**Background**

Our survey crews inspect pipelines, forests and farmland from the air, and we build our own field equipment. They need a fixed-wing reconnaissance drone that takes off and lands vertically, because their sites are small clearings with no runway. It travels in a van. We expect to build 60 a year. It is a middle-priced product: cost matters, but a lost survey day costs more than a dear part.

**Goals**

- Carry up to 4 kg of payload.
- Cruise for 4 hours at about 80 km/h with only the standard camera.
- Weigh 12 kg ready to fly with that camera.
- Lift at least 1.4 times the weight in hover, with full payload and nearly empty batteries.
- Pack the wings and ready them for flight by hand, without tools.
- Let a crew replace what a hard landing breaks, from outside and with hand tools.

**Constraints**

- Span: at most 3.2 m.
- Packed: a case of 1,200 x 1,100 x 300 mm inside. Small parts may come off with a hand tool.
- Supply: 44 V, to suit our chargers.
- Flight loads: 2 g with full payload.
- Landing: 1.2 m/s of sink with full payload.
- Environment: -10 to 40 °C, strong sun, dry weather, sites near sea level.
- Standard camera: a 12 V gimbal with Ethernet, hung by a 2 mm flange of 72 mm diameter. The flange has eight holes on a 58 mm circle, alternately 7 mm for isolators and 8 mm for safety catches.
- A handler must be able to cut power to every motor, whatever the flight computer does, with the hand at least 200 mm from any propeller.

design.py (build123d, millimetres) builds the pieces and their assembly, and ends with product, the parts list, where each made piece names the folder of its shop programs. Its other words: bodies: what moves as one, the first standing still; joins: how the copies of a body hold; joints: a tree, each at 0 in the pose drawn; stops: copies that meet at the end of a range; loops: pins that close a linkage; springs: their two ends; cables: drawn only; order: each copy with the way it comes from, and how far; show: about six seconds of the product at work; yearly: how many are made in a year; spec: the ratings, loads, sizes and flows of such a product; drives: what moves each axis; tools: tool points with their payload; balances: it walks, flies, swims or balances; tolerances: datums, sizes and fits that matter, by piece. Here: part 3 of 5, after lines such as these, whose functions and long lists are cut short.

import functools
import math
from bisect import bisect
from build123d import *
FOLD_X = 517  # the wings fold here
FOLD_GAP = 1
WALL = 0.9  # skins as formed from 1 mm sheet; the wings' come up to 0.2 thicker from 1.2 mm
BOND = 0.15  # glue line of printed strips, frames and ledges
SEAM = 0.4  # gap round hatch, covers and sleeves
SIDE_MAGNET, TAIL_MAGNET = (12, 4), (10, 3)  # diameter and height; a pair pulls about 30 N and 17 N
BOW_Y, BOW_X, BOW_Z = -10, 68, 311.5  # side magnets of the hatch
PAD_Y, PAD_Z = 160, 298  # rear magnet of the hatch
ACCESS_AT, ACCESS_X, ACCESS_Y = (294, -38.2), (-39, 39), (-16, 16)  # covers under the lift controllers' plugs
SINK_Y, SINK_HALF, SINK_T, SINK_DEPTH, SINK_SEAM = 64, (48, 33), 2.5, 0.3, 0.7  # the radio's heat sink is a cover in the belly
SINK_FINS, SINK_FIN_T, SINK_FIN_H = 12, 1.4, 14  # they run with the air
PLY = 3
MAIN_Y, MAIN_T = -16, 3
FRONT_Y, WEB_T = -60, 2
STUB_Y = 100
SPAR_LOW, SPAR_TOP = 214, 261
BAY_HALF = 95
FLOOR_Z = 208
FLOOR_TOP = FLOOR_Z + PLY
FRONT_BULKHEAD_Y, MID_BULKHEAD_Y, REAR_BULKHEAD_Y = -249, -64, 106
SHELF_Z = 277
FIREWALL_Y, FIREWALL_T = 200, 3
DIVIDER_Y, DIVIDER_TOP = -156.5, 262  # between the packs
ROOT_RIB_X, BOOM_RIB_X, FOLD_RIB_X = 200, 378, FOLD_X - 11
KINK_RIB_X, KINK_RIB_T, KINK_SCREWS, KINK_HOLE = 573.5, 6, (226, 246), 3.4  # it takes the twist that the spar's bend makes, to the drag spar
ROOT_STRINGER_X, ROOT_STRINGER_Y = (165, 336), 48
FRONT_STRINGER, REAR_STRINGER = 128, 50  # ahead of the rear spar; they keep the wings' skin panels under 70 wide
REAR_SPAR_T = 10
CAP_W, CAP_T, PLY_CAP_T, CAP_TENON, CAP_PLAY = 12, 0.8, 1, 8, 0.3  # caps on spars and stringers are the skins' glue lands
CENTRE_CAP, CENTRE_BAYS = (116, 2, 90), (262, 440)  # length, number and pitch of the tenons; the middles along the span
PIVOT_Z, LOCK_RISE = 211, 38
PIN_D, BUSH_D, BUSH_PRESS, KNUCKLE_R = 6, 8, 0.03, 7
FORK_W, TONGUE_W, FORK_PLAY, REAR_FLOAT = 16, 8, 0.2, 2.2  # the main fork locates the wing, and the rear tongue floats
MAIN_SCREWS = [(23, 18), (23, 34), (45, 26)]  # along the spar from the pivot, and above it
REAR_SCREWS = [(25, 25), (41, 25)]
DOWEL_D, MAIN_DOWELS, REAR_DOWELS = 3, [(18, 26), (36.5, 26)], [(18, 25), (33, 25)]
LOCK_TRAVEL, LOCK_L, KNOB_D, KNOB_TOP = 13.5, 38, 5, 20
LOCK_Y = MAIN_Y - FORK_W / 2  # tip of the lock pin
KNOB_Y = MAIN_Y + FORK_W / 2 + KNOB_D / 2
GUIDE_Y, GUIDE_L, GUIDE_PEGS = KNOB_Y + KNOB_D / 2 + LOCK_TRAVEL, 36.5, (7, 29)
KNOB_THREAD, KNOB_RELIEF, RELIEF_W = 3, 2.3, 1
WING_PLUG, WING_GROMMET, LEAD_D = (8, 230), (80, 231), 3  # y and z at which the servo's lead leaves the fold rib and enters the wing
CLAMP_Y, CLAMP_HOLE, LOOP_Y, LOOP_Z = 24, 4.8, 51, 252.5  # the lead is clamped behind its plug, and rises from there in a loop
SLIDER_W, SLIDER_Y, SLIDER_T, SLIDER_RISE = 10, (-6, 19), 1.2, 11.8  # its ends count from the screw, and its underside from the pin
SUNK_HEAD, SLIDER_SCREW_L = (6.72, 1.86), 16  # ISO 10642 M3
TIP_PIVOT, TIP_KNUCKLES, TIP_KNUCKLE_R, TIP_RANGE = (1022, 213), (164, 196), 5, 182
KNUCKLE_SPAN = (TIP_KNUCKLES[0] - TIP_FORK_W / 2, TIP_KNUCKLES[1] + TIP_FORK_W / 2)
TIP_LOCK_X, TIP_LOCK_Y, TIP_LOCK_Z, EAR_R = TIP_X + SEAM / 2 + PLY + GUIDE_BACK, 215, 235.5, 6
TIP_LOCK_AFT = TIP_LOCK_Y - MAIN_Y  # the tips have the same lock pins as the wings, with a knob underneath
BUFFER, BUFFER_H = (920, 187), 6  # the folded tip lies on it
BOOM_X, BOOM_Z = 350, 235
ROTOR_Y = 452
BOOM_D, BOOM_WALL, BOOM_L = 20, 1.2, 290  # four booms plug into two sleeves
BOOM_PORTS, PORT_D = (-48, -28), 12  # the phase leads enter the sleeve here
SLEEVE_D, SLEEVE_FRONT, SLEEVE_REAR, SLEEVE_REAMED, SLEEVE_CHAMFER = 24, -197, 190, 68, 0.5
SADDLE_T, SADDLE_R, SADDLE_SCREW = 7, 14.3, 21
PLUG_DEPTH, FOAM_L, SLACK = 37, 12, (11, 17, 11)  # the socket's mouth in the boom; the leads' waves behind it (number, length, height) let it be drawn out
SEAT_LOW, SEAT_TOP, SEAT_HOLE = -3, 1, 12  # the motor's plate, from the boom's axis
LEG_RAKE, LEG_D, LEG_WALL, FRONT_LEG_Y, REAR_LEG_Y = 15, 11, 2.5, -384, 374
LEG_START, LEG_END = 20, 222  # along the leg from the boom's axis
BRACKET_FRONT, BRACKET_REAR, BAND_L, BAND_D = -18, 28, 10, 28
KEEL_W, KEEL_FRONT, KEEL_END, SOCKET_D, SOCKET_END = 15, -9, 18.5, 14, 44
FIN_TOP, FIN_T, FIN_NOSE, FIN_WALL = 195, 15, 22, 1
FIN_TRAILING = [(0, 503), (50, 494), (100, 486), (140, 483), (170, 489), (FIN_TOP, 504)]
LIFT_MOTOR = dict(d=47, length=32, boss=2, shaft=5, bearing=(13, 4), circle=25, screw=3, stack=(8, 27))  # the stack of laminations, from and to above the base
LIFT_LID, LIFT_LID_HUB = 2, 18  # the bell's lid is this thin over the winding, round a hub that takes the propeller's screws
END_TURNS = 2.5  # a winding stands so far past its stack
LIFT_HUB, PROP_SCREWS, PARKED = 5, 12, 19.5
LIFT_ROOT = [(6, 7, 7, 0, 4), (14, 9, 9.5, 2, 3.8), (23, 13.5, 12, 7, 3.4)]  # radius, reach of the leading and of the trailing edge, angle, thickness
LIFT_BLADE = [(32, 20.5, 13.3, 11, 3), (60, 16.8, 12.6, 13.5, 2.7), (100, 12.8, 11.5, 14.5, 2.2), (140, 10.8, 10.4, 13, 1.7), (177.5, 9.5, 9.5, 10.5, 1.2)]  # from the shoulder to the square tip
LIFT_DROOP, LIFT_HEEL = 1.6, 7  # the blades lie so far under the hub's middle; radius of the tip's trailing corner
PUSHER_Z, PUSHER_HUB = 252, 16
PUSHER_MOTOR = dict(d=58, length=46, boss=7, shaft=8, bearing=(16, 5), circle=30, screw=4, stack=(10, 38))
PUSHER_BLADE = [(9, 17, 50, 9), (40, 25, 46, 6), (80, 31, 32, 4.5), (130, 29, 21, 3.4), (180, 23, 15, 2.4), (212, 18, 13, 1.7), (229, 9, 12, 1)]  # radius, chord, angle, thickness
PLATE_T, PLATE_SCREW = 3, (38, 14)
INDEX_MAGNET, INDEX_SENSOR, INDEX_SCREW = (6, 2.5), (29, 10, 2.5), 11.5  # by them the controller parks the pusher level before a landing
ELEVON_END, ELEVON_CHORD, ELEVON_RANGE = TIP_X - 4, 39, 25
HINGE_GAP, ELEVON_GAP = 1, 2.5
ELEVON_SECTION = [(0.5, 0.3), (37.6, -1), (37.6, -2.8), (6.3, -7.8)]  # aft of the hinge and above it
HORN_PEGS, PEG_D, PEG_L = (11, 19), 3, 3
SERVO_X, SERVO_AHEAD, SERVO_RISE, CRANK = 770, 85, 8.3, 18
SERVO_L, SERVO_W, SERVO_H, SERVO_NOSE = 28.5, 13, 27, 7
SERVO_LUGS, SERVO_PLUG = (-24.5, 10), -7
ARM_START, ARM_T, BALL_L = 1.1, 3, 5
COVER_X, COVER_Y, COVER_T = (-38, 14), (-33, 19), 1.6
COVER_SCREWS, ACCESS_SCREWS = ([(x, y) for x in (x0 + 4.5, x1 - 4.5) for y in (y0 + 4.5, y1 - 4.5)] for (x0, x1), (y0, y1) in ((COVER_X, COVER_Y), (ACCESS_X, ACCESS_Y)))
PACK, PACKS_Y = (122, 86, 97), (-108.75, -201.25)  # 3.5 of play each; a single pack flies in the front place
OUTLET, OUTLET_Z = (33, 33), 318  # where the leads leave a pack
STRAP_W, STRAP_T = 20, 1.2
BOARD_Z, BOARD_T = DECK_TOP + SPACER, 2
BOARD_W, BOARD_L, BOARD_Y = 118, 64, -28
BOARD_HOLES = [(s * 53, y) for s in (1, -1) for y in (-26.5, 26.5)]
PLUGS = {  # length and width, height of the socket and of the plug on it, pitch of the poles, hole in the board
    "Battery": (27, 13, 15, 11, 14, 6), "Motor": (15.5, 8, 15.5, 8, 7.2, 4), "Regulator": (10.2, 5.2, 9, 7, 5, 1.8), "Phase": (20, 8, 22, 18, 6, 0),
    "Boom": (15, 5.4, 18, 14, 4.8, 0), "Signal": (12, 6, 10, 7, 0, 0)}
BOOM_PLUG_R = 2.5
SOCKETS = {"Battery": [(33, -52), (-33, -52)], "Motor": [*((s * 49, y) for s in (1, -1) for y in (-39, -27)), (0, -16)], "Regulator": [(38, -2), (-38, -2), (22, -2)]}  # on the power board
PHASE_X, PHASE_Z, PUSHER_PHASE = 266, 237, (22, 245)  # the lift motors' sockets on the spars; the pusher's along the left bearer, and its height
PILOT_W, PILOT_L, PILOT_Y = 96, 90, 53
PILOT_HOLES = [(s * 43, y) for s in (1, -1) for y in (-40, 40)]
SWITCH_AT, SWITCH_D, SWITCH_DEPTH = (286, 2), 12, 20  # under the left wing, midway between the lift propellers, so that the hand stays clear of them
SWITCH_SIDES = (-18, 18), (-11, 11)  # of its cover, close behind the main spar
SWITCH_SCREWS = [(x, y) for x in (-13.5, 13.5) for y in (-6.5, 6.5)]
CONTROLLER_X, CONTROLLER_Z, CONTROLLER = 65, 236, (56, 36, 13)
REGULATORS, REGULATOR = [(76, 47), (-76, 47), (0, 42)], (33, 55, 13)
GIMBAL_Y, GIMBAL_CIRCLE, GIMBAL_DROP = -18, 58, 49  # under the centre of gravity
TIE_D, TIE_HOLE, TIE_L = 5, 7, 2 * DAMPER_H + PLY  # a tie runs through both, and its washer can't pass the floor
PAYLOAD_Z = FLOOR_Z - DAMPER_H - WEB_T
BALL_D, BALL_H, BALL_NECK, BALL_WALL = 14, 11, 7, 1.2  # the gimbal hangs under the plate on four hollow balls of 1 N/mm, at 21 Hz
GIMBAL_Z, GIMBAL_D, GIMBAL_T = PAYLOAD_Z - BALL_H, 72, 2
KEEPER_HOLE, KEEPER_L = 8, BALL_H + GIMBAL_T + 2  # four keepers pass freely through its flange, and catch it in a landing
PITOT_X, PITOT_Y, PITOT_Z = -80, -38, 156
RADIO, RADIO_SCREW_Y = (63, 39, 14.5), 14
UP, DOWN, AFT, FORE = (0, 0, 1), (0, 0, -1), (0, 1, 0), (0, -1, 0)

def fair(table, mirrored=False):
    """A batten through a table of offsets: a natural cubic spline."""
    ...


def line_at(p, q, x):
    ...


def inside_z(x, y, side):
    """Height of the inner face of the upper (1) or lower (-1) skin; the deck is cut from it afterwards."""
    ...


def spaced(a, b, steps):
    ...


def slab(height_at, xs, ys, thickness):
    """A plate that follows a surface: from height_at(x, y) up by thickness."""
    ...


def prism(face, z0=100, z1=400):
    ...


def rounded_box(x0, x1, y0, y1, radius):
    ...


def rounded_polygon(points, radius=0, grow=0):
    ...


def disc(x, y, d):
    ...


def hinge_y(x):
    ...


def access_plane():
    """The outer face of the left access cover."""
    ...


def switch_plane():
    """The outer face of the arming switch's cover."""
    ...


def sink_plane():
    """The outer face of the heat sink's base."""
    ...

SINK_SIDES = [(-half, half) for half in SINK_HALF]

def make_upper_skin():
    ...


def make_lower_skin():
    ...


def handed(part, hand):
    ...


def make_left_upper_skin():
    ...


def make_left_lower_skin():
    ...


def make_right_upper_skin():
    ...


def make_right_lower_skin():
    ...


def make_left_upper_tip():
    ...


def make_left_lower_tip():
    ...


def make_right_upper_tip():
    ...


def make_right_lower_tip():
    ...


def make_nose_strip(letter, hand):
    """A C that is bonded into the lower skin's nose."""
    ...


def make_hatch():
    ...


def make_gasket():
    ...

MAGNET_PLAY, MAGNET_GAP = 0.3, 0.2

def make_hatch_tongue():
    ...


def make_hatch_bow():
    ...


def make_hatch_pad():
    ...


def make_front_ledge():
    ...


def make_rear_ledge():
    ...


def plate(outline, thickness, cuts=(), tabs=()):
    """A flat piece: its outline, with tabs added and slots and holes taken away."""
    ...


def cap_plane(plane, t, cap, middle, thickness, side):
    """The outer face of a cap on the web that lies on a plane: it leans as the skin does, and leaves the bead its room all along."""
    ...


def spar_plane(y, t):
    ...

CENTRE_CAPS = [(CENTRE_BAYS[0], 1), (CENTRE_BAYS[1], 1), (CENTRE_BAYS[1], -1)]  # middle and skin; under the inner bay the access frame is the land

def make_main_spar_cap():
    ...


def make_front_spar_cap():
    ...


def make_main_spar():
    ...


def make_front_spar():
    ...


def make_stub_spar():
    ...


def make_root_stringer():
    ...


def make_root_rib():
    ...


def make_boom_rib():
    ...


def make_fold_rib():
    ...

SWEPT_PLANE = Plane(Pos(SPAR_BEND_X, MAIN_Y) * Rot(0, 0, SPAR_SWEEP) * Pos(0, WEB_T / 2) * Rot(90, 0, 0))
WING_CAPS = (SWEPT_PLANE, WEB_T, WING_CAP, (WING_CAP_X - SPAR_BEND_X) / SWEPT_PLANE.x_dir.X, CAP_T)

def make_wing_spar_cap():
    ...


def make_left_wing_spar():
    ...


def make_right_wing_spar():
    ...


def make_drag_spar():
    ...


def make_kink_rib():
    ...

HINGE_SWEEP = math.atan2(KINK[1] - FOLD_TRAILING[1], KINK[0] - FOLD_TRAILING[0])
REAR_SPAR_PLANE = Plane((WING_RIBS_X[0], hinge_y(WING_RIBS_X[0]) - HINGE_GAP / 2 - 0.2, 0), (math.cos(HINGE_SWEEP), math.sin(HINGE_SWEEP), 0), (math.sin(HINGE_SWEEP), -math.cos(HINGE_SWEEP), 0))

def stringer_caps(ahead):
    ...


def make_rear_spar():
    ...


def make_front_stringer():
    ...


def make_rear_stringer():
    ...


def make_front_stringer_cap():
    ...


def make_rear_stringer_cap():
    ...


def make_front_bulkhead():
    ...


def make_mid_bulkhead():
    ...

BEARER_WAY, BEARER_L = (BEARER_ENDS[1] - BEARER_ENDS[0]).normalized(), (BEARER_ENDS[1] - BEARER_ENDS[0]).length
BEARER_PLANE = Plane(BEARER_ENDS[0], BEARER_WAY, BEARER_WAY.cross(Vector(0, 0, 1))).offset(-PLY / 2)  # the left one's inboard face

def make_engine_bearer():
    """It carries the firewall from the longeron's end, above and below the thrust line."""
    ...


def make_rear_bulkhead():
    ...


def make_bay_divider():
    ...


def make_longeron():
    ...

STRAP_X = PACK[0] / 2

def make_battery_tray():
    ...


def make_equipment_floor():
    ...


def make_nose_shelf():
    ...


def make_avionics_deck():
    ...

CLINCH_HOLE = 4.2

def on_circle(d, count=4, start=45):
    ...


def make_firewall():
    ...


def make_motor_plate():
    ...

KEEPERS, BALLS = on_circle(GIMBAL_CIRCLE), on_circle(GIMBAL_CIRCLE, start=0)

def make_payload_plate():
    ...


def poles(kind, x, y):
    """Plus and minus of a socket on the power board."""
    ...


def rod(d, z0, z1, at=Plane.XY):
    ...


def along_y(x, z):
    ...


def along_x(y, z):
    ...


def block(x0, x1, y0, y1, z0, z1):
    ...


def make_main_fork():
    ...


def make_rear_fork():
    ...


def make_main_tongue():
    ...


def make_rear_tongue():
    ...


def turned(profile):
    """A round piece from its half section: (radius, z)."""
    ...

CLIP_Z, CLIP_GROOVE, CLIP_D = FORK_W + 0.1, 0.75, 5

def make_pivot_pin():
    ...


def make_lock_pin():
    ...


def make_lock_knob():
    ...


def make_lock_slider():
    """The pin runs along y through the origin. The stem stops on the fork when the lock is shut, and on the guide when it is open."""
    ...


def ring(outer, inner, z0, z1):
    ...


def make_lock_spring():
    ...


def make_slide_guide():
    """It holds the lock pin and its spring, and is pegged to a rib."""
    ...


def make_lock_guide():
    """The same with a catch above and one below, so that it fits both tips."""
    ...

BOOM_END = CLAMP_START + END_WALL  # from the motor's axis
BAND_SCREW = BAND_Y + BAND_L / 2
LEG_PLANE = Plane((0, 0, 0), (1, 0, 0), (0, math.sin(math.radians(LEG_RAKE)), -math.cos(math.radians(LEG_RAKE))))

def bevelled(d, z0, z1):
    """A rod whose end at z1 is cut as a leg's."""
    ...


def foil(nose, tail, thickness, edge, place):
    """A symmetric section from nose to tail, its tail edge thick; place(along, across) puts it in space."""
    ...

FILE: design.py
def make_fin():
    """Fairing and skid of a rear leg; the origin is where the leg's axis meets the boom's."""
    tail = fair(FIN_TRAILING)
    nose = lambda z: (BOOM_Z - z) * math.tan(math.radians(LEG_RAKE)) - FIN_NOSE
    row = lambda z, w: foil(nose(z) + 1.3 * w, tail(z) - REAR_LEG_Y - 16 * w, FIN_T - 2.2 * w, 1.4 - w, lambda y, x: Vector(x, y, z - BOOM_Z))
    with BuildPart() as fin:
        loft([row(z, 0) for z in spaced(0, FIN_TOP, 8)])
        loft([row(z, FIN_WALL) for z in spaced(32, FIN_TOP - 9, 7)], mode=Mode.SUBTRACT)
        add([LEG_PLANE * bevelled(LEG_D + 0.3, 30, LEG_END), rod(SOCKET_D + 0.5, 30, SOCKET_END + 0.1, LEG_PLANE)], mode=Mode.SUBTRACT)
        add([rod(5, -BOOM_Z - 1, 40 - BOOM_Z, Plane((0, y, 0))) for y in (71, 83)], mode=Mode.SUBTRACT)  # powder holes
    return fin.part


# ================================================================ motors and propellers, bought
def stator(d, length, boss, shaft, bearing, circle, screw, stack):
    tube, base = bearing[0] + 3, 5
    with BuildPart() as part:
        add(turned([(bearing[0] / 2, 0), (d / 2, 0), (d / 2, base), (tube / 2, base), (tube / 2, length - 5), (bearing[0] / 2, length - 5), (bearing[0] / 2, length - 5 - bearing[1]),
                    (bearing[0] / 2 - 1, length - 5 - bearing[1]), (bearing[0] / 2 - 1, 2 + bearing[1]), (bearing[0] / 2, 2 + bearing[1])]))
        with BuildSketch(Plane.XY.offset(stack[0])):
            Circle(d / 2 - 3.5)
            Circle(d / 2 - 5, mode=Mode.SUBTRACT)
            with PolarLocations(d / 2 - 4, 12, 15):
                Rectangle(4, 2, mode=Mode.SUBTRACT)
            with PolarLocations((d / 2 - 4.5 + tube / 2) / 2, 12):
                Rectangle(d / 2 - 4.5 - tube / 2, 2)
            Circle(tube / 2 + 2)
            Circle(tube / 2, mode=Mode.SUBTRACT)
        extrude(amount=stack[1] - stack[0])
        add([rod(screw, 0, base, Plane((x, y, 0))) for x, y in on_circle(circle)], mode=Mode.SUBTRACT)
    return part.part


def winding(d, length, boss, shaft, bearing, circle, screw, stack):
    r0, r1, links = bearing[0] / 2 + 3.7, d / 2 - 5.6, max(stack[0] - 3.2, 5.5)
    with BuildPart() as part:
        with BuildSketch(Plane.XY.offset(stack[0] - END_TURNS)):
            with PolarLocations(0, 12):
                add(rounded_polygon([(r0, -0.24 * r0), (r1, -0.24 * r1), (r1, 0.24 * r1), (r0, 0.24 * r0)]))
        extrude(amount=stack[1] - stack[0] + 2 * END_TURNS)
        with BuildSketch(Plane.XY.offset(stack[0])):
            with PolarLocations(d / 4, 12):
                Rectangle(d / 2 - 8, 2)
        extrude(amount=stack[1] - stack[0], mode=Mode.SUBTRACT)
        add(ring(2 * r0 + 3, 2 * r0 - 1, links, links + 1.2))
    return part.part


def motor_bearing(d, length, boss, shaft, bearing, circle, screw, stack):
    return ring(bearing[0], shaft + 0.05, 0, bearing[1])


SHAFT_END = 0.6  # above the motor's base


def bell(d, length, boss, shaft, bearing, circle, screw, stack, nose):
    """Magnet bell with its shaft and the shaft's clip; nose: diameter and length of the propeller's spigot."""
    r, top = d / 2, length + boss
    with BuildPart() as part:
        add(turned([(0, SHAFT_END), (shaft / 2, SHAFT_END), (shaft / 2, 1.2), (shaft / 2 + 1.5, 1.2), (shaft / 2 + 1.5, 1.9), (shaft / 2, 1.9), (shaft / 2, length - 4.9), (shaft / 2 + 1.2, length - 4.9),
                    (shaft / 2 + 1.2, length - 4), (r - 1.2, length - 4), (r - 1.2, 5.5), (r, 5.5), (r, length - 1.5), (r - 1.5, length), (11, length), (11, top), (nose[0] / 2, top),
                    (nose[0] / 2, top + nose[1]), (0, top + nose[1])]))
        with BuildSketch(Plane.XY.offset(stack[0] - 0.5)):
            Circle(r - 1.2)
            Circle(r - 3.1, mode=Mode.SUBTRACT)
            with PolarLocations(r - 2, 14):
                Rectangle(4, 1.6, mode=Mode.SUBTRACT)
        extrude(amount=stack[1] - stack[0] + 1)
        with BuildSketch(Plane.XY.offset(length - 4)):
            for k in range(6):
                SlotArc(Edge.make_circle((r + 8.5) / 2, start_angle=60 * k + 17, end_angle=60 * k + 43), 5)
        extrude(amount=4, mode=Mode.SUBTRACT)
    return part.part


LIFT_TOP = LIFT_MOTOR["length"] + LIFT_MOTOR["boss"]
PUSHER_TOP = PUSHER_MOTOR["length"] + PUSHER_MOTOR["boss"]
PUSHER_NOSE = 29


def make_lift_bell():
    with BuildPart() as part:
        add(bell(**LIFT_MOTOR, nose=(4, LIFT_HUB + 1.5)))
        add(ring(LIFT_MOTOR["d"] - 2.4, LIFT_LID_HUB, LIFT_MOTOR["length"] - 4, LIFT_MOTOR["length"] - LIFT_LID), mode=Mode.SUBTRACT)
        add([rod(3, LIFT_TOP - 6, LIFT_TOP, Plane((s * PROP_SCREWS / 2, 0, 0))) for s in (1, -1)], mode=Mode.SUBTRACT)
    return part.part


def blade_section(r, ahead, behind, angle, thickness, z, hand):
    """Of a blade along x; hand 1 drives air toward -z when it turns about +z."""
    cos, sin = math.cos(math.radians(angle)), math.sin(math.radians(angle))
    return foil(-ahead, behind, thickness, 0.5, lambda v, w: Vector(r, hand * (-v * cos - w * sin), z - v * sin + w * cos))


def lift_propeller(hand):
    """Each blade leaves the hub narrow, has a sharp shoulder on its leading edge, and tapers from there to a square tip."""
    def stretch(rows, steps):
        sizes = [fair([(row[0], row[k]) for row in rows]) for k in range(1, 5)]
        height = lambda r: LIFT_HUB / 2 - LIFT_DROOP * math.tanh(((r - LIFT_ROOT[0][0]) / 20) ** 2)
        return [blade_section(r, *(size(r) for size in sizes), height(r), hand) for r in spaced(rows[0][0], rows[-1][0], steps)]

    tip, _, behind, *_ = LIFT_BLADE[-1]
    with BuildPart() as blade:
        loft(stretch([*LIFT_ROOT, LIFT_BLADE[0]], 6))
        loft(stretch(LIFT_BLADE, 12))
        with BuildSketch():
            with Locations((tip, -hand * behind)):
                Rectangle(2 * LIFT_HEEL, 2 * LIFT_HEEL)
            with Locations((tip - LIFT_HEEL, hand * (LIFT_HEEL - behind))):
                Circle(LIFT_HEEL + 0.2, mode=Mode.SUBTRACT)
        extrude(amount=2 * LIFT_HUB, both=True, mode=Mode.SUBTRACT)
    with BuildPart() as prop:
        add([rod(22, 0, LIFT_HUB), blade.part, blade.part.rotate(Axis.Z, 180)])
        add([rod(4.05, -1, LIFT_HUB + 1), *(rod(3.2, -1, LIFT_HUB + 1, Plane((s * PROP_SCREWS / 2, 0, 0))) for s in (1, -1))], mode=Mode.SUBTRACT)
    return prop.part


def make_pusher_propeller():
    chord, angle, thickness = (fair([(row[0], row[k]) for row in PUSHER_BLADE]) for k in (1, 2, 3))
    with BuildPart() as blade:
        loft([blade_section(r, 0.45 * chord(r), 0.55 * chord(r), angle(r), thickness(r), PUSHER_HUB / 2, 1) for r in spaced(PUSHER_BLADE[0][0], PUSHER_BLADE[-1][0], 24)])
    with BuildPart() as prop:
        add([rod(28, 0, PUSHER_HUB), blade.part, blade.part.rotate(Axis.Z, 180)])
        add([rod(PUSHER_MOTOR["shaft"] + 0.05, -1, PUSHER_HUB + 1), rod(28, -5, 0), rod(28, PUSHER_HUB, PUSHER_HUB + 5)], mode=Mode.SUBTRACT)
    return prop.part


ELEVON_ROOT = FOLD_X + ELEVON_GAP - FOLD_GAP / 2
HINGE_ENDS = [Vector(x, hinge_y(x), inside_z(x, hinge_y(x), 1) + WALL) for x in (ELEVON_ROOT, ELEVON_END)]
HINGE_WAY = (HINGE_ENDS[1] - HINGE_ENDS[0]).normalized()


def hinge_point(x):
    return HINGE_ENDS[0] + HINGE_WAY * ((x - ELEVON_ROOT) / HINGE_WAY.X)


@functools.cache
def servo_plane():
    """The outer face of the left servo's cover: x along the hinge, y aft, the origin under the servo's shaft."""
    aft = Vector(0, 0, 1).cross(HINGE_WAY).normalized()
    spot = hinge_point(SERVO_X) - aft * SERVO_AHEAD
    skin = lambda p: Vector(p.X, p.Y, inside_z(p.X, p.Y, -1) - WALL)
    middle = spot + HINGE_WAY * (sum(COVER_X) / 2)
    a, b = (skin(middle + aft * v) for v in COVER_Y)
    up = HINGE_WAY.cross(b - a).normalized()
    return Plane(spot - up * (spot - a).dot(up), HINGE_WAY, up)


SERVO_AXIS = servo_plane().from_local_coords((0, 0, SERVO_RISE))
HORN_AXIS = HINGE_ENDS[0] + HINGE_WAY * (SERVO_AXIS - HINGE_ENDS[0]).dot(HINGE_WAY)
CRANK_WAY = -servo_plane().z_dir


ELEVON_PLANE = Plane(HINGE_ENDS[0], HINGE_WAY, HINGE_WAY.cross(Vector(0, 0, 1).cross(HINGE_WAY)))  # x along the hinge, y aft
ELEVON_L, HORN_X = (HINGE_ENDS[1] - HINGE_ENDS[0]).length, (HORN_AXIS - HINGE_ENDS[0]).length + ARM_START + ARM_T / 2
ELEVON_MITRE = math.degrees(HINGE_SWEEP)
ELEVON_TOP, ELEVON_UNDER = ELEVON_SECTION[:2], ELEVON_SECTION[:1:-1]


def elevon(hand):
    """A bevelled strip, hinged at its top edge; the nose is cut back so that it can go down. x runs along the hinge from its middle."""
    with BuildPart() as strip:
        with BuildSketch(Plane.YZ):
            add(rounded_polygon(ELEVON_SECTION))
        extrude(amount=ELEVON_L / 2 + 20, both=True)
        for end in (1, -1):
            split(bisect_by=Plane((end * ELEVON_L / 2, 0, 0), z_dir=(end, -end * math.tan(HINGE_SWEEP), 0)), keep=Keep.BOTTOM)
        add([rod(PEG_D, -20, line_at(*ELEVON_UNDER, y) + PEG_L + 0.5, Plane((HORN_X - ELEVON_L / 2, y, 0))) for y in HORN_PEGS], mode=Mode.SUBTRACT)
    return handed(strip.part, hand)


def make_left_elevon():
    return elevon(1)


def make_right_elevon():
    return elevon(-1)


def make_horn():
    """In the elevon's y and z; the eye lies a crank's length from the hinge."""
    eye = ELEVON_PLANE.to_local_coords(HORN_AXIS + CRANK_WAY * CRANK)
    sole = lambda y, below=0: (y, line_at(*ELEVON_UNDER, y) - BOND - below)
    front, rear = HORN_PEGS[0] - 4, HORN_PEGS[1] + 6
    with BuildPart() as horn:
        with BuildSketch(Plane.YZ):
            add(rounded_polygon([(eye.Y - 3, eye.Z + 1.8), (eye.Y + 2, eye.Z - 2.9), sole(rear, 1.2), sole(front, 1)]))
            with Locations((eye.Y, eye.Z)):
                Circle(3.6)
                Circle(1.1, mode=Mode.SUBTRACT)
        extrude(amount=ARM_T / 2, both=True)
        with BuildSketch(Plane.YZ):
            add(rounded_polygon([sole(front), sole(rear), sole(rear, 1.5), sole(front, 1.5)]))
        extrude(amount=6, both=True)
        add([rod(PEG_D - 0.2, sole(y, 0.8)[1], line_at(*ELEVON_UNDER, y) + PEG_L, Plane((0, y, 0))) for y in HORN_PEGS])
    return horn.part


def make_left_hinge_tape():
    def section(x):
        top = hinge_point(x)
        on_skin = lambda y: (y, inside_z(x, y, 1) + WALL + 0.03)
        on_elevon = lambda y: (y, top.Z + line_at(*ELEVON_TOP, ELEVON_PLANE.to_local_coords(Vector(x, y, top.Z)).Y) - ELEVON_PLANE.to_local_coords(Vector(x, y, top.Z)).Z + 0.03)
        under = [on_skin(top.Y - 8), on_skin(top.Y - HINGE_GAP / 2), on_elevon(top.Y + HINGE_GAP / 2), on_elevon(top.Y + 8)]
        return Face(Wire.make_polygon([(x, y, z) for y, z in under] + [(x, y, z + 0.15) for y, z in under[::-1]]))

    with BuildPart() as tape:
        loft([section(x) for x in spaced(ELEVON_ROOT, ELEVON_END, 4)])
    return tape.part


def make_right_hinge_tape():
    return handed(make_left_hinge_tape(), -1)


def cover_frame(plane, xs, ys, screws, rim, cover=COVER_T, ledge=1.6, corner=4, seam=SEAM):
    """Bonded on the lower skin round an opening; the cover lies in its rebate."""
    middle, reach = plane.from_local_coords((sum(xs) / 2, sum(ys) / 2, 0)), max(55, xs[1] + rim + 5)
    under_skin = slab(lambda x, y: inside_z(x, y, -1) + BOND - 10, spaced(middle.X - reach, middle.X + reach, 10), spaced(middle.Y - 55, middle.Y + 55, 6), 10)
    outline = lambda grow, radius: rounded_box(xs[0] - grow, xs[1] + grow, ys[0] - grow, ys[1] + grow, radius)
    with BuildPart() as frame:
        add(prism(outline(rim, 6), -2, cover + ledge))
        add(under_skin.transform_shape(plane.forward_transform), mode=Mode.SUBTRACT)
        add([prism(outline(seam, corner + seam), -3, cover), prism(outline(-2.5, 2), -3, 12)], mode=Mode.SUBTRACT)
        add([prism(disc(x, y, 6.4), cover, cover + 6.4) for x, y in screws])
        add([prism(disc(x, y, 1.7), 0, 12) for x, y in screws], mode=Mode.SUBTRACT)
    return frame.part


def make_left_servo_frame():
    return cover_frame(servo_plane(), COVER_X, COVER_Y, COVER_SCREWS, 5)


def make_right_servo_frame():
    return handed(make_left_servo_frame(), -1)


def make_left_access_frame():
    return cover_frame(access_plane(), ACCESS_X, ACCESS_Y, ACCESS_SCREWS, 4.2)


def make_right_access_frame():
    return handed(make_left_access_frame(), -1)


def make_access_cover():
    return plate(rounded_box(*ACCESS_X, *ACCESS_Y, 4), COVER_T, [disc(x, y, 2.5) for x, y in ACCESS_SCREWS])


def make_switch_frame():
    return cover_frame(switch_plane(), *SWITCH_SIDES, SWITCH_SCREWS, 4.2)


def make_switch_cover():
    (x0, x1), (y0, y1) = SWITCH_SIDES
    return plate(rounded_box(x0, x1, y0, y1, 4), COVER_T, [disc(0, 0, SWITCH_D + 0.2), *(disc(x, y, 2.5) for x, y in SWITCH_SCREWS)])


SINK_PITCH = (2 * SINK_HALF[0] - SINK_FIN_T) / (SINK_FINS - 1)
SINK_SCREWS = [(a * (SINK_FINS / 2 - 1) * SINK_PITCH, b * (SINK_HALF[1] - 5)) for a in (1, -1) for b in (1, -1)]
RADIO_X = SINK_PITCH
RADIO_SCREWS = [(a * 3 * SINK_PITCH, b * RADIO_SCREW_Y) for a in (1, -1) for b in (1, -1)]  # from the radio's middle; their heads lie between the fins


def make_sink_frame():
    return cover_frame(sink_plane(), *SINK_SIDES, SINK_SCREWS, 4.5, SINK_T, 3, 1, SINK_SEAM)


def sink_section():
    """Across the fins, which hang under the base."""
    middles = [SINK_PITCH * (k - (SINK_FINS - 1) / 2) for k in range(SINK_FINS)]
    comb = [corner for x in middles for a, b in [(x - SINK_FIN_T / 2, x + SINK_FIN_T / 2)] for corner in ((a, 0), (a, -SINK_FIN_H), (b, -SINK_FIN_H), (b, 0))]
    return [*comb[1:-1], (SINK_HALF[0], SINK_T), (-SINK_HALF[0], SINK_T)]


SINK_HOLES = [*((x, y, 2.5) for x, y in SINK_SCREWS), *((RADIO_X + x, y, 3.4) for x, y in RADIO_SCREWS)]


def make_heat_sink():
    with BuildPart() as sink:
        with BuildSketch(Plane.XZ):
            add(rounded_polygon(sink_section()))
        extrude(amount=SINK_HALF[1], both=True)
        add([rod(d, 0, SINK_T, Plane((x, y, 0))) for x, y, d in SINK_HOLES], mode=Mode.SUBTRACT)
    return sink.part


LUG_FACE = -7


def make_left_servo_cover():
    with BuildPart() as cover:
        add(plate(rounded_box(*COVER_X, *COVER_Y, 4), COVER_T, [rounded_box(ARM_START - 0.7, ARM_START + ARM_T + 0.7, -9, 9, 1), *(disc(x, y, 2.5) for x, y in COVER_SCREWS)]))
        add([block(LUG_FACE - 6, LUG_FACE, y - 2.7, y + 2.7, COVER_T, SERVO_RISE + 4) for y in SERVO_LUGS])
        add([rod(1.7, LUG_FACE - 6, LUG_FACE, along_x(y, SERVO_RISE)) for y in SERVO_LUGS], mode=Mode.SUBTRACT)
    return cover.part


def make_right_servo_cover():
    return handed(make_left_servo_cover(), -1)


def make_servo():
    with BuildPart() as case:
        add(prism(rounded_box(SERVO_NOSE - SERVO_L, SERVO_NOSE, -SERVO_W / 2, SERVO_W / 2, 1.5), -SERVO_H, 0))
        add(prism(rounded_box(SERVO_LUGS[0] - 3, SERVO_LUGS[1] + 3, -5, 5, 2), LUG_FACE, LUG_FACE + 2))
        add([rod(2.4, -10, 0, Plane((x, 0, 0))) for x in SERVO_LUGS] + [rod(5.05, -6, 0)], mode=Mode.SUBTRACT)
        add(Pos(SERVO_PLUG, 0, -SERVO_H) * prism(plug_nose("Signal", 0), 0, 7), mode=Mode.SUBTRACT)
    return case.part


def make_servo_arm():
    with BuildPart() as arm:
        with BuildSketch(Plane.XY.offset(ARM_START)):
            Circle(4.2)
            with Locations((CRANK / 2, 0)):
                SlotCenterToCenter(CRANK, 5.5)
            with Locations((CRANK, 0)):
                Circle(1, mode=Mode.SUBTRACT)
        extrude(amount=ARM_T)
        add(rod(5, -5.9, ARM_START))
    return arm.part


def make_link_ball():
    with BuildPart() as ball:
        Sphere(2.4)
        Cylinder(1.7, BALL_L)
        Cylinder(1.05, BALL_L, mode=Mode.SUBTRACT)
    return ball.part


def make_link_socket():
    with BuildPart() as socket:
        Cylinder(3.7, 2.8)
        add(rod(4, 3.2, 15, along_x(0, 0)))
        Sphere(2.45, mode=Mode.SUBTRACT)
        add(rod(2, 6, 15, along_x(0, 0)), mode=Mode.SUBTRACT)
    return socket.part


# ================================================================ equipment, bought
def unit(*solids, less=()):
    with BuildPart() as part:
        for solid in solids:
            add(solid)
        for solid in less:
            add(solid, mode=Mode.SUBTRACT)
    return part.part


def case(w, l, h, radius=3, z=0):
    return prism(rounded_box(-w / 2, w / 2, -l / 2, l / 2, radius), z, z + h)


def make_battery():
    with BuildPart() as pack:
        Box(*PACK, align=(Align.CENTER, Align.CENTER, Align.MIN))
        fillet(pack.edges(), 3)
        add(block(OUTLET[0] - 12, OUTLET[0] + 12, OUTLET[1] - 14, OUTLET[1], PACK[2], OUTLET_Z + 4 - FLOOR_TOP))
        add(block(-45, 45, -36, -18, PACK[2], PACK[2] + 4.5) - block(-35, 35, -40, -14, PACK[2], PACK[2] + 3))  # the webbing handle lies flat
    return pack.part


def make_strap():
    low, top = FLOOR_Z, FLOOR_TOP + PACK[2]
    return plate(rounded_box(-STRAP_X - STRAP_T, STRAP_X + STRAP_T, low - STRAP_T, top + STRAP_T, 1.6), STRAP_W, [rounded_box(-STRAP_X, STRAP_X, low, top, 0.4)])


def controller(w, l, h):
    """Heat spreader in an insulating sleeve, transistors, board and two capacitors."""
    transistors = [block(x - 3, x + 3, y - 2.6, y + 2.6, 1.5, 3) for x in (2, 10, 18) for y in (-8, 0, 8)]
    capacitors = [rod(h - 4.4, -w / 2 + 3, -w / 2 + 24, along_x(y, h / 2 + 2.2)) for y in (-l / 4 - 1, l / 4 + 1)]
    return unit(case(w, l, 1.5, 5), *transistors, case(w, l, 1.6, 5, 3), *capacitors, block(w / 2 - 8, w / 2, -7, 7, 4.6, 9), block(-w / 2, -w / 2 + 3, -6, 6, 4.6, 9))


def make_regulator():
    fins = [block(x - 1.2, x + 1.2, -40, 40, REGULATOR[2] - 3, 20) for x in spaced(-12, 12, 5)]
    return unit(case(*REGULATOR), less=fins)


HEADER_X, HEADER_TOP, BUS_Y = 38, 10, -36


def make_autopilot():
    headers = [block(s * HEADER_X - 4, s * HEADER_X + 4, -22, 16, BOARD_T, HEADER_TOP) for s in (1, -1)]
    buses = [block(x - 4.5, x + 4.5, BUS_Y - 2.5, BUS_Y + 2.5, BOARD_T, 7) for x in spaced(-30, 30, 5)]
    inputs = [block(s * HEADER_X - 5, s * HEADER_X + 5, 23.5, 28.5, BOARD_T, 7) for s in (1, -1)]
    cube = prism(rounded_box(-25, 25, -18, 32, 5), BOARD_T, 22)
    return unit(plate(rounded_box(-PILOT_W / 2, PILOT_W / 2, -PILOT_L / 2, PILOT_L / 2, 4), BOARD_T, [disc(x, y, 3.2) for x, y in PILOT_HOLES]), cube, *headers, *buses, *inputs, prism(disc(28, 38, 10), BOARD_T, 8), block(-4.5, 4.5, 36.5, 41.5, BOARD_T, 7))


def make_receiver():
    with BuildPart() as receiver:
        add(case(60, 60, 17, 12))
        fillet(receiver.edges().group_by(Axis.Z)[-1], 5)
    return receiver.part


RADIO_END, RADIO_SOCKETS = 33.5, {"antenna": -13, "supply": -4, "serial": 5, "video": 14}  # beside its middle
SENSOR_PORTS, PITOT_PORTS = (-5, 5), (-1.6, 1.6)  # total and static pressure


def make_radio():
    sockets = [block(31, RADIO_END, z - 3.5, z + 3.5, 4, 10) for z in list(RADIO_SOCKETS.values())[1:]]
    return unit(case(*RADIO), rod(6.4, 31, 39, along_x(RADIO_SOCKETS["antenna"], 7)), *sockets, less=[rod(3, 0, 5, Plane((x, y, 0))) for x, y in RADIO_SCREWS])


def make_index_sensor():
    """Its chip lies behind the middle of its underside."""
    return unit(case(*INDEX_SENSOR, 2), case(10, 6, 4, 1, INDEX_SENSOR[2]), less=[rod(2.2, -1, 4, Plane((s * INDEX_SCREW, 0, 0))) for s in (1, -1)])


def make_airspeed_sensor():
    return unit(case(27.5, 19.6, 15.1, 2), *(rod(2.4, -14, -9, along_y(x, 9)) for x in SENSOR_PORTS))


def make_pitot():
    """The mouth leads to the front nipple, the holes in the probe's sides to the rear one."""
    mast, (total, static) = FLOOR_TOP + 1 - PITOT_Z, PITOT_PORTS
    bores = [rod(1.2, -60, total, along_y(0, 0.8)), rod(1, -34, static, along_y(0, -1.2)), rod(0.8, -3, 3, along_x(-32, -1.2))]
    risers = [rod(1.3, z, mast + 5, Plane((0, y, 0))) for y, z in ((total, 0.1), (static, -1.8))]
    return unit(rod(6, -3, mast), rod(5, -60, 0, along_y(0, 0)), *(rod(2.4, mast, mast + 4, Plane((0, y, 0))) for y in PITOT_PORTS), less=bores + risers)


def plug_nose(kind, play):
    """Two corners are cut, so that the plug goes in one way only."""
    l, w = (size / 2 - 1 - play for size in PLUGS[kind][:2])
    return rounded_polygon([(-l, -w), (l - w / 2, -w), (l, -w / 2), (l, w / 2), (l - w / 2, w), (-l, w)])


def make_socket(kind):
    length, width, height, _, _, hole = PLUGS[kind]
    pins = [rod(hole - 0.3, -BOARD_T - 1, 0, Plane((x, y, 0))) for x, y in poles(kind, 0, 0) if hole]
    return unit(case(length, width, height, BOOM_PLUG_R if kind == "Boom" else 1), *pins, less=[prism(plug_nose(kind, 0), 0.3 * height, height)])


def make_plug(kind):
    """Its origin lies on the socket's mouth."""
    length, width, depth, height = PLUGS[kind][:4]
    return unit(case(length, width, height, BOOM_PLUG_R if kind == "Boom" else 1), prism(plug_nose(kind, -0.02), 0.5 - 0.7 * depth, 0))


def make_socket_foam():
    """It keeps the motor's socket from rattling in the boom."""
    return unit(rod(BOOM_D - 2 * BOOM_WALL + 1, 0, FOAM_L), less=[case(*PLUGS["Boom"][:2], FOAM_L, BOOM_PLUG_R)])


def make_ball_damper():
    """It stands on z = 0, and a groove at each end takes a plate."""
    neck, lip, flue = BALL_NECK / 2, BALL_NECK / 2 + 1.3, BALL_NECK / 2 - BALL_WALL
    with BuildPart() as ball:
        with BuildSketch(Plane.XZ):
            with Locations((0, BALL_H / 2)):
                Circle(BALL_D / 2)
                Rectangle(2 * BALL_D, BALL_H, mode=Mode.INTERSECT)
            for end, way, grip in ((0, -1, GIMBAL_T), (BALL_H, 1, WEB_T)):
                add(rounded_polygon([(r, end + way * h) for r, h in ((0, -1.5), (lip, -1.5), (lip, 0), (neck, 0), (neck, grip), (lip, grip), (neck - 0.3, grip + 1.6), (0, grip + 1.6))]))
            with Locations((0, BALL_H / 2)):
                Ellipse(BALL_D / 2 - BALL_WALL, BALL_H / 2 - BALL_WALL, mode=Mode.SUBTRACT)
                Rectangle(2 * flue, 3 * BALL_H, mode=Mode.SUBTRACT)
            split(bisect_by=Plane.YZ)
        revolve(axis=Axis.Z)
    return ball.part


def make_gimbal_base():
    holes = [rod(d, -GIMBAL_T, 0, Plane((x, y, 0))) for places, d in ((KEEPERS, KEEPER_HOLE), (BALLS, BALL_NECK)) for x, y in places]
    return unit(rod(GIMBAL_D, -GIMBAL_T, 0), rod(40, -14, -GIMBAL_T), less=[rod(12.05, -14, -6), *holes])


def make_gimbal_yoke():
    arms = [solid for s in (1, -1) for solid in (block(s * 21.7 - 3.3, s * 21.7 + 3.3, -10, 10, -GIMBAL_DROP, -17), rod(20, s * 21.7 - 3.3, s * 21.7 + 3.3, along_x(0, -GIMBAL_DROP)))]
    return unit(rod(12, -15, -6.1), rod(40, -21, -14.3), block(-25, 25, -10, 10, -21, -15), *arms, less=[rod(8.05, -23, 23, along_x(0, -GIMBAL_DROP))])


def make_camera():
    with BuildPart() as ball:
        Sphere(25)
        Box(36.4, 60, 60, mode=Mode.INTERSECT)
        add(rod(8, -22.9, 22.9, along_x(0, 0)))
        add([rod(d, -30, -19, along_y(x, 0)) for x, d in ((-7, 13), (8, 10))], mode=Mode.SUBTRACT)
    return ball.part


# ================================================================ standard parts
def hexagon(flats, z0, z1):
    return prism(rounded_polygon(on_circle(flats / math.cos(math.pi / 6), 6, 0)), z0, z1)


def shank(d, length):
    return [(0, -length), (0.38 * d, -length), (d / 2, 0.12 * d - length), (d / 2, 0)]


def make_cap_screw(d, length):
    r, key = {2: (1.9, 1.5), 3: (2.75, 2.5), 4: (3.5, 3)}[d]
    return unit(turned([*shank(d, length), (r, 0), (r, 0.9 * d), (0.9 * r, d), (0, d)]), less=[hexagon(key, 0.45 * d, d)])


def make_button_screw(length, d=3):
    r, height, key = {3: (2.85, 1.65, 2), 4: (3.8, 2.2, 2.5)}[d]
    return unit(turned([*shank(d, length), (r, 0), (r, 0.15 * height), (0.91 * r, 0.4 * height), (0.45 * r, height), (0, height)]), less=[hexagon(key, 0.42 * height, height)])


def make_sunk_screw(d, length):
    """Its head's face lies on z = 0."""
    head, sunk = SUNK_HEAD
    return unit(turned([*shank(d, length)[:-1], (d / 2, -sunk), (head / 2, 0), (0, 0)]), less=[hexagon(2, -1.1, 0)])


def make_tapping_screw():
    return turned([(0, -6.5), (0.2, -6.5), (1.1, -4.74), (1.1, 0), (2.1, 0), (2.1, 1.06), (1.4, 1.83), (0, 1.83)])


def make_set_screw(length):
    return unit(turned([*shank(4, length), (0, 0)]), less=[hexagon(2, -2, 0)])


def make_dowel(d, length):
    return turned([(0, 0), (0.4 * d, 0), (d / 2, 0.1 * d), (d / 2, length - 0.1 * d), (0.4 * d, length), (0, length)])


def make_buffer():
    return turned([(0, -BUFFER_H), (4.2, -BUFFER_H), (5, 0), (0, 0)])


def make_nut(d):
    flats, height, collar = {2: (4, 1.6, 0), 3: (5.5, 2.4, 4), 8: (13, 6.8, 9.2)}[d]
    return unit(hexagon(flats, 0, height), *([rod(0.9 * flats, height, collar)] if collar else []), less=[rod(d, 0, 10)])


def make_clinch_nut():
    return turned([(1.5, -0.9), (CLINCH_HOLE / 2, -0.9), (CLINCH_HOLE / 2, 0), (3.15, 0), (3.15, 1.5), (1.5, 1.5)])


def make_clip(outside, groove, thickness):
    return plate(disc(0, 0, outside), thickness, [disc(0, 0, groove), rounded_box(0, outside, -0.41 * groove, 0.41 * groove, 0)])


def make_post():
    height = SPAR_TOP - FLOOR_TOP
    return unit(hexagon(5.5, 0, height), less=[rod(3, 0, 9), rod(3, height - 9, height)])


def make_tie():
    return unit(rod(TIE_D, 0, TIE_L), less=[rod(3, 0, 9), rod(3, TIE_L - 9, TIE_L)])


def make_lead_grommet():
    """A rib in its bore grips the lead."""
    r = LEAD_D / 2
    return turned([(r, -1.2), (LEAD_D + 1.2, -1.2), (LEAD_D + 1.2, 0), (LEAD_D, 0), (LEAD_D, PLY), (LEAD_D + 0.5, PLY), (LEAD_D - 0.3, PLY + 1.5), (r, PLY + 1.5), (r, PLY), (r - 0.3, PLY / 2), (r, 0)])


CLAMP_RISE = 5.5  # the lead's axis above the rib


def make_lead_clamp():
    """Its split stem snaps into the rib; its band is drawn tight round the lead."""
    r = CLAMP_HOLE / 2
    stem = turned([(0, -PLY - 3), (r - 0.8, -PLY - 3), (r + 0.4, -PLY), (r, -PLY), (r, 0), (r + 2, 0), (r + 2, 1), (0, 1)])
    return unit(stem, block(-2, 2, -2, 2, 1, CLAMP_RISE), rod(LEAD_D + 2.4, -2, 2, along_x(0, CLAMP_RISE)), less=[rod(LEAD_D, -3, 3, along_x(0, CLAMP_RISE)), block(-5, 5, -1.1, 1.1, -PLY - 3, 0)])


def make_grommet():
    """In a port of the sleeve; z runs outward from the sleeve's axis."""
    r, top = PORT_D / 2, SLEEVE_D / 2
    return turned([(r - 1.2, 7), (r + 0.3, 7), (r, 7.6), (r, top), (r + 1.5, top), (r + 1.5, top + 1.5), (r - 1.2, top + 1.5)])

def make_switch():
    """Its bezel lies on the cover's outside, z = 0; the lit button stands in it, and the socket is at its back."""
    return unit(rod(SWITCH_D, 0, SWITCH_DEPTH), rod(SWITCH_D + 2, -2, 0), less=[ring(10, 8, -2, -1), prism(plug_nose("Signal", 0), SWITCH_DEPTH - 7, SWITCH_DEPTH)])


def make_switch_nut():
    return unit(hexagon(SWITCH_D + 2, 0, 2.5), less=[rod(SWITCH_D, 0, 2.5)])


# ================================================================ places
HANDS = ((1, "Left", 1), (-1, "Right", 2))  # sign of x, name, copy


def sided(v, s):
    v = Vector(v)
    return Vector(s * v.X, v.Y, v.Z)


def aim(origin, z, x=None):
    return Plane(origin, x_dir=x, z_dir=z).location


def pair(origin, z, x=None):
    """A place on the left and its image on the right."""
    return [aim(sided(origin, s), sided(z, s), x and sided(x, s)) for s in (1, -1)]


def frame_at(y):
    """A plate that stands across the aircraft, its rear face at y."""
    return Pos(0, y, 0) * Rot(90, 0, 0)


def ribs_at(x, t=PLY):
    return [Plane.YZ.offset(v).location for v in (x, -x - t)]


def webs_on(plane, t):
    """A plate that lies on a plane on the left, and its image on the right."""
    return [plane.location, aim(sided(plane.offset(t).origin, -1), -sided(plane.z_dir, -1), sided(plane.x_dir, -1))]


def covers_on(plane):
    return [plane.location, aim(sided(plane.origin, -1), sided(plane.z_dir, -1), -sided(plane.x_dir, -1))]


STUBS = webs_on(Plane(frame_at(STUB_Y + WEB_T / 2)), WEB_T)
TIP_SPARS = webs_on(SWEPT_PLANE, WEB_T)


def centre_caps(y, t):
    return by_side(*(covers_on(cap_plane(spar_plane(y, t), t, CENTRE_CAP, x, CAP_T, side)) for x, side in CENTRE_CAPS))


def wing_caps(*caps):
    """Upper and lower."""
    return by_side(*(covers_on(cap_plane(*caps, side)) for side in (1, -1)))


def lugs_at(y, fork):
    return [Pos(s * FOLD_X, y, PIVOT_Z) * Rot(0, 0, 180 * ((s > 0) == fork)) for s in (1, -1)]


def lug_screws(y, fork, holes, t, way=FORE):
    return [place * aim((x, -t / 2, z), way) for place in lugs_at(y, fork) for x, z in holes]


def saddle_screws(y, way):
    return [aim((s * BOOM_X + k * SADDLE_SCREW, y, BOOM_Z), way) for s in (1, -1) for k in (1, -1)]


PIVOTS = [aim((s * FOLD_X, y - FORK_W / 2, PIVOT_Z), AFT, (0, 0, 1)) for s in (1, -1) for y in (MAIN_Y, STUB_Y)]
LOCK_Z = PIVOT_Z + LOCK_RISE
LOCKS = [(FOLD_X, 0, LOCK_Z, UP), (TIP_LOCK_X, TIP_LOCK_AFT, TIP_LOCK_Z, DOWN)]  # x, how far aft of the wing's, z, and the way of slider or knob
GUIDES = [Pos(s * x, GUIDE_Y + aft, z) * Rot(0, 90 - 90 * s, 0) for x, aft, z, _ in LOCKS for s in (1, -1)]
SLIDERS = [Pos(s * FOLD_X, KNOB_Y, LOCK_Z) for s in (1, -1)]
LUGS = [("Main fork", MAIN_Y, True, MAIN_DOWELS, MAIN_T), ("Rear fork", STUB_Y, True, REAR_DOWELS, WEB_T), ("Main tongue", MAIN_Y, False, MAIN_DOWELS, WEB_T), ("Rear tongue", STUB_Y, False, REAR_DOWELS, WEB_T)]
ROTORS = [("left front", 1, -1), ("left rear", 1, 1), ("right front", -1, -1), ("right rear", -1, 1)]
MOUNTS = [Pos(s * BOOM_X, k * ROTOR_Y, BOOM_Z) * Rot(0, 0, 90 + 90 * k) for _, s, k in ROTORS]
BOOMS = [place * Pos(0, BOOM_END, 0) for place in MOUNTS]
BOOM_SOCKETS = [place * aim((0, PLUG_DEPTH + PLUGS["Boom"][2], 0), FORE, (1, 0, 0)) for place in BOOMS]
MOTORS = [place * Pos(0, 0, SEAT_TOP) for place in MOUNTS]
BELLS = [Pos(s * BOOM_X, k * ROTOR_Y, BOOM_Z + SEAT_TOP) * Rot(0, 0, s * k * (90 - PARKED)) for _, s, k in ROTORS]
HUBS = [place * Pos(0, 0, LIFT_TOP) for place in BELLS]
BRACKETS = [Pos(s * BOOM_X, FRONT_LEG_Y if k < 0 else REAR_LEG_Y, BOOM_Z) for _, s, k in ROTORS]
PLATE_Y = FIREWALL_Y + FIREWALL_T + PLATE_T
PUSHER = aim((0, PLATE_Y, PUSHER_Z), AFT, (1, 0, 0))
INDEX = PUSHER * aim((0, 0, -PLATE_T), DOWN, (1, 0, 0))
PAYLOAD, GIMBAL = (Pos(0, GIMBAL_Y, z) for z in (PAYLOAD_Z, GIMBAL_Z))
SINK = sink_plane().location
TIP_PINS = [aim((s * TIP_PIVOT[0], y, TIP_PIVOT[1]), way, UP) for s in (1, -1) for y, way in zip(KNUCKLE_SPAN, (AFT, FORE))]
CONTROLLERS = [aim((s * CONTROLLER_X, y, CONTROLLER_Z), way, (s, 0, 0)) for s in (1, -1) for y, way in ((FRONT_Y + WEB_T / 2, AFT), (MAIN_Y - MAIN_T / 2, FORE))]
BOARD_SCREWS = [*((x, y + BOARD_Y) for x, y in BOARD_HOLES), *((x, y + PILOT_Y) for x, y in PILOT_HOLES)]
SOCKET_Z = BOARD_Z + BOARD_T
SENSOR_Z = 296
PHASE_W = PLUGS["Phase"][1]
PHASE_LANES = (FRONT_Y + (WEB_T + PHASE_W) / 2, MAIN_Y - (MAIN_T + PHASE_W) / 2)
PHASE_SOCKETS = [*(aim((s * PHASE_X, y, PHASE_Z), (s, 0, 0), UP) for s in (1, -1) for y in PHASE_LANES), aim(BEARER_PLANE.from_local_coords((*PUSHER_PHASE, -PHASE_W / 2)), BEARER_WAY, UP)]
WING_SOCKET_X = FOLD_RIB_X - 5
WING_SOCKETS = pair((WING_SOCKET_X, *WING_PLUG), (1, 0, 0), AFT)
SERVO_AFT = servo_plane().y_dir
BALL_OFFSET = HINGE_WAY * (ARM_START + ARM_T + BALL_L / 2)
ARM_BALL, HORN_BALL = (axis + CRANK_WAY * CRANK + BALL_OFFSET for axis in (SERVO_AXIS, HORN_AXIS))
ROD_WAY, ROD_L = (HORN_BALL - ARM_BALL).normalized(), 70
COVERS, ACCESS_COVERS = covers_on(servo_plane()), covers_on(access_plane())
SWITCH = switch_plane().location


def on_board(kind):
    return [Pos(x, y, SOCKET_Z) for x, y in SOCKETS[kind]]


def plugged(kind, sockets):
    return [place * Pos(0, 0, PLUGS[kind][2]) for place in sockets]


def at_locks(y, way=None):
    """The wings' locks, then the tips'."""
    return [place for x, aft, z, knob in LOCKS for place in pair((x, y + aft, z), way or knob, (1, 0, 0))]


def by_side(*places):
    """The left ones first."""
    return [p[k] for k in (0, 1) for p in places]


def on_hinges(along):
    return [aim(sided(HINGE_ENDS[0] + HINGE_WAY * along, s), sided(ELEVON_PLANE.z_dir, s), sided(HINGE_WAY, s) * s) for s in (1, -1)]


def in_servo_bay(x, y, z):
    return servo_plane().from_local_coords((x, y, z))


def across_brackets(side):
    """Each bracket's set screws, on the side of the boom's hole (1) or against it (-1)."""
    return [p * aim((side * k * BAND_D / 2, BAND_SCREW, 0), (side * k, 0, 0)) for p, (_, _, k) in zip(BRACKETS, ROTORS)]


def under_roots(along, below):
    return [p * aim((0, BOOM_L - along, -below), DOWN) for p in BOOMS]


if __name__ == "__main__":
    m4x8, m4x10, m3x8, m3x10, m3x16, m2x5, m2x8, m2x10 = (make_cap_screw(*size) for size in ((4, 8), (4, 10), (3, 8), (3, 10), (3, 16), (2, 5), (2, 8), (2, 10)))
    button = {length: make_button_screw(length) for length in (6, 8, 10, 12, 20)}
    copies = lambda places, piece: [place * piece for place in places]
    lift_bearing, pusher_bearing = motor_bearing(**LIFT_MOTOR), motor_bearing(**PUSHER_MOTOR)
    assembly = Compound(children=[
        make_upper_skin(),  # Upper skin-1
        make_lower_skin(),  # Lower skin-1
        make_nose_strip("A", 1),  # Left nose strip A-1
        make_nose_strip("B", 1),  # Left nose strip B-1
        make_nose_strip("C", 1),  # Left nose strip C-1
        make_nose_strip("D", 1),  # Left nose strip D-1
        make_nose_strip("E", 1),  # Left nose strip E-1
        make_nose_strip("A", -1),  # Right nose strip A-1
        make_nose_strip("B", -1),  # Right nose strip B-1
        make_nose_strip("C", -1),  # Right nose strip C-1
        make_nose_strip("D", -1),  # Right nose strip D-1
        make_nose_strip("E", -1),  # Right nose strip E-1
        make_hatch(),  # Hatch-1
        make_gasket(),  # Gasket-1
        make_hatch_tongue(),  # Hatch tongue-1
        make_hatch_bow(),  # Hatch bow-1
        make_hatch_pad(),  # Hatch pad-1
        make_front_ledge(),  # Front ledge-1
        make_rear_ledge(),  # Rear ledge-1
        *copies([Pos(s * BOW_X, BOW_Y, BOW_Z - drop) for drop in (0, SIDE_MAGNET[1] + MAGNET_GAP) for s in (1, -1)], rod(SIDE_MAGNET[0], 0, SIDE_MAGNET[1])),  # Side magnet
        *copies([Pos(0, PAD_Y, PAD_Z - drop) for drop in (0, TAIL_MAGNET[1] + MAGNET_GAP)], rod(TAIL_MAGNET[0], 0, TAIL_MAGNET[1])),  # Tail magnet
        frame_at(MAIN_Y + MAIN_T / 2) * make_main_spar(),  # Main spar-1
        frame_at(FRONT_Y + WEB_T / 2) * make_front_spar(),  # Front spar-1
        *copies(centre_caps(MAIN_Y, MAIN_T), make_main_spar_cap()),  # Main spar cap
        *copies(centre_caps(FRONT_Y, WEB_T), make_front_spar_cap()),  # Front spar cap
        *copies(STUBS, make_stub_spar()),  # Stub spar
        *copies(webs_on(Plane(frame_at(ROOT_STRINGER_Y + PLY / 2)), PLY), make_root_stringer()),  # Root stringer
        *copies(ribs_at(ROOT_RIB_X), make_root_rib()),  # Root rib
        *copies(ribs_at(BOOM_RIB_X), make_boom_rib()),  # Boom rib
        *copies(ribs_at(FOLD_RIB_X), make_fold_rib()),  # Fold rib
        *copies(ribs_at(BAY_HALF), make_longeron()),  # Longeron
        frame_at(FRONT_BULKHEAD_Y + PLY) * make_front_bulkhead(),  # Front bulkhead-1
        frame_at(MID_BULKHEAD_Y + PLY) * make_mid_bulkhead(),  # Middle bulkhead-1
        frame_at(REAR_BULKHEAD_Y + PLY) * make_rear_bulkhead(),  # Rear bulkhead-1
        frame_at(DIVIDER_Y + PLY) * make_bay_divider(),  # Bay divider-1
        *copies(webs_on(BEARER_PLANE, PLY), make_engine_bearer()),  # Engine bearer
        frame_at(FIREWALL_Y + FIREWALL_T) * make_firewall(),  # Firewall-1
        frame_at(PLATE_Y) * Pos(0, PUSHER_Z, 0) * make_motor_plate(),  # Motor plate-1
        Pos(0, 0, FLOOR_Z) * make_battery_tray(),  # Battery tray-1
        Pos(0, 0, FLOOR_Z) * make_equipment_floor(),  # Equipment floor-1
        Pos(0, 0, SHELF_Z) * make_nose_shelf(),  # Nose shelf-1
        Pos(0, 0, SPAR_TOP) * make_avionics_deck(),  # Avionics deck-1
        PAYLOAD * make_payload_plate(),  # Payload plate-1
        *copies(lugs_at(MAIN_Y, True), make_main_fork()),  # Main fork
        *copies(lugs_at(STUB_Y, True), make_rear_fork()),  # Rear fork
        *copies(lugs_at(MAIN_Y, False), make_main_tongue()),  # Main tongue
        *copies(lugs_at(STUB_Y, False), make_rear_tongue()),  # Rear tongue
        *copies([p * Pos(0, 0, (FORK_W - TONGUE_W) / 2) for p in PIVOTS], ring(BUSH_D + BUSH_PRESS, PIN_D + 0.02, 0, TONGUE_W)),  # Pivot bush
        *copies(PIVOTS, make_pivot_pin()),  # Pivot pin
        *copies([p * Pos(0, 0, CLIP_Z + 0.025) for p in PIVOTS], make_clip(11, CLIP_D, 0.7)),  # Pivot clip
        *copies(at_locks(LOCK_Y, AFT), make_lock_pin()),  # Lock pin
        *copies(at_locks(KNOB_Y)[2:], make_lock_knob()),  # Lock knob
        *copies(SLIDERS, make_lock_slider()),  # Lock slider
        *copies([p * Pos(0, 0, SLIDER_RISE + SLIDER_T) for p in SLIDERS], make_sunk_screw(KNOB_THREAD, SLIDER_SCREW_L)),  # Slider screw
        *copies(at_locks(LOCK_Y + LOCK_L, AFT), make_lock_spring()),  # Lock spring
        *copies(GUIDES[:2], make_slide_guide()),  # Slide guide
        *copies(GUIDES[2:], make_lock_guide()),  # Lock guide
        *copies([place for _, y, fork, holes, t in LUGS for place in lug_screws(y, fork, holes, t, AFT)], make_dowel(DOWEL_D, 8)),  # Lug dowel
        *copies(lug_screws(MAIN_Y, True, MAIN_SCREWS, MAIN_T), m4x10),  # Main fork screw
        *copies(lug_screws(STUB_Y, True, REAR_SCREWS, WEB_T), m4x8),  # Rear fork screw
        *copies(lug_screws(MAIN_Y, False, MAIN_SCREWS, WEB_T), m4x8),  # Main tongue screw
        *copies(lug_screws(STUB_Y, False, REAR_SCREWS, WEB_T), m4x8),  # Rear tongue screw
        make_left_upper_skin(),  # Left upper skin-1
        make_left_lower_skin(),  # Left lower skin-1
        make_right_upper_skin(),  # Right upper skin-1
        make_right_lower_skin(),  # Right lower skin-1
        make_left_upper_tip(),  # Left upper tip-1
        make_left_lower_tip(),  # Left lower tip-1
        make_right_upper_tip(),  # Right upper tip-1
        make_right_lower_tip(),  # Right lower tip-1
        make_left_wing_spar(),  # Left wing spar-1
        make_right_wing_spar(),  # Right wing spar-1
        *copies(wing_caps(*WING_CAPS), make_wing_spar_cap()),  # Wing spar cap
        *copies(STUBS, make_drag_spar()),  # Drag spar
        *copies(ribs_at(KINK_RIB_X, KINK_RIB_T), make_kink_rib()),  # Kink rib
        *copies(by_side(*(pair((KINK_RIB_X + KINK_RIB_T / 2, MAIN_Y - WEB_T / 2, z), FORE) for z in KINK_SCREWS)), m3x10),  # Kink screw
        *copies(webs_on(REAR_SPAR_PLANE, REAR_SPAR_T), make_rear_spar()),  # Rear spar
        *copies(webs_on(REAR_SPAR_PLANE.offset(FRONT_STRINGER), PLY), make_front_stringer()),  # Front stringer
        *copies(webs_on(REAR_SPAR_PLANE.offset(REAR_STRINGER), PLY), make_rear_stringer()),  # Rear stringer
        *copies(wing_caps(*stringer_caps(FRONT_STRINGER)), make_front_stringer_cap()),  # Front stringer cap
        *copies(wing_caps(*stringer_caps(REAR_STRINGER)), make_rear_stringer_cap()),  # Rear stringer cap
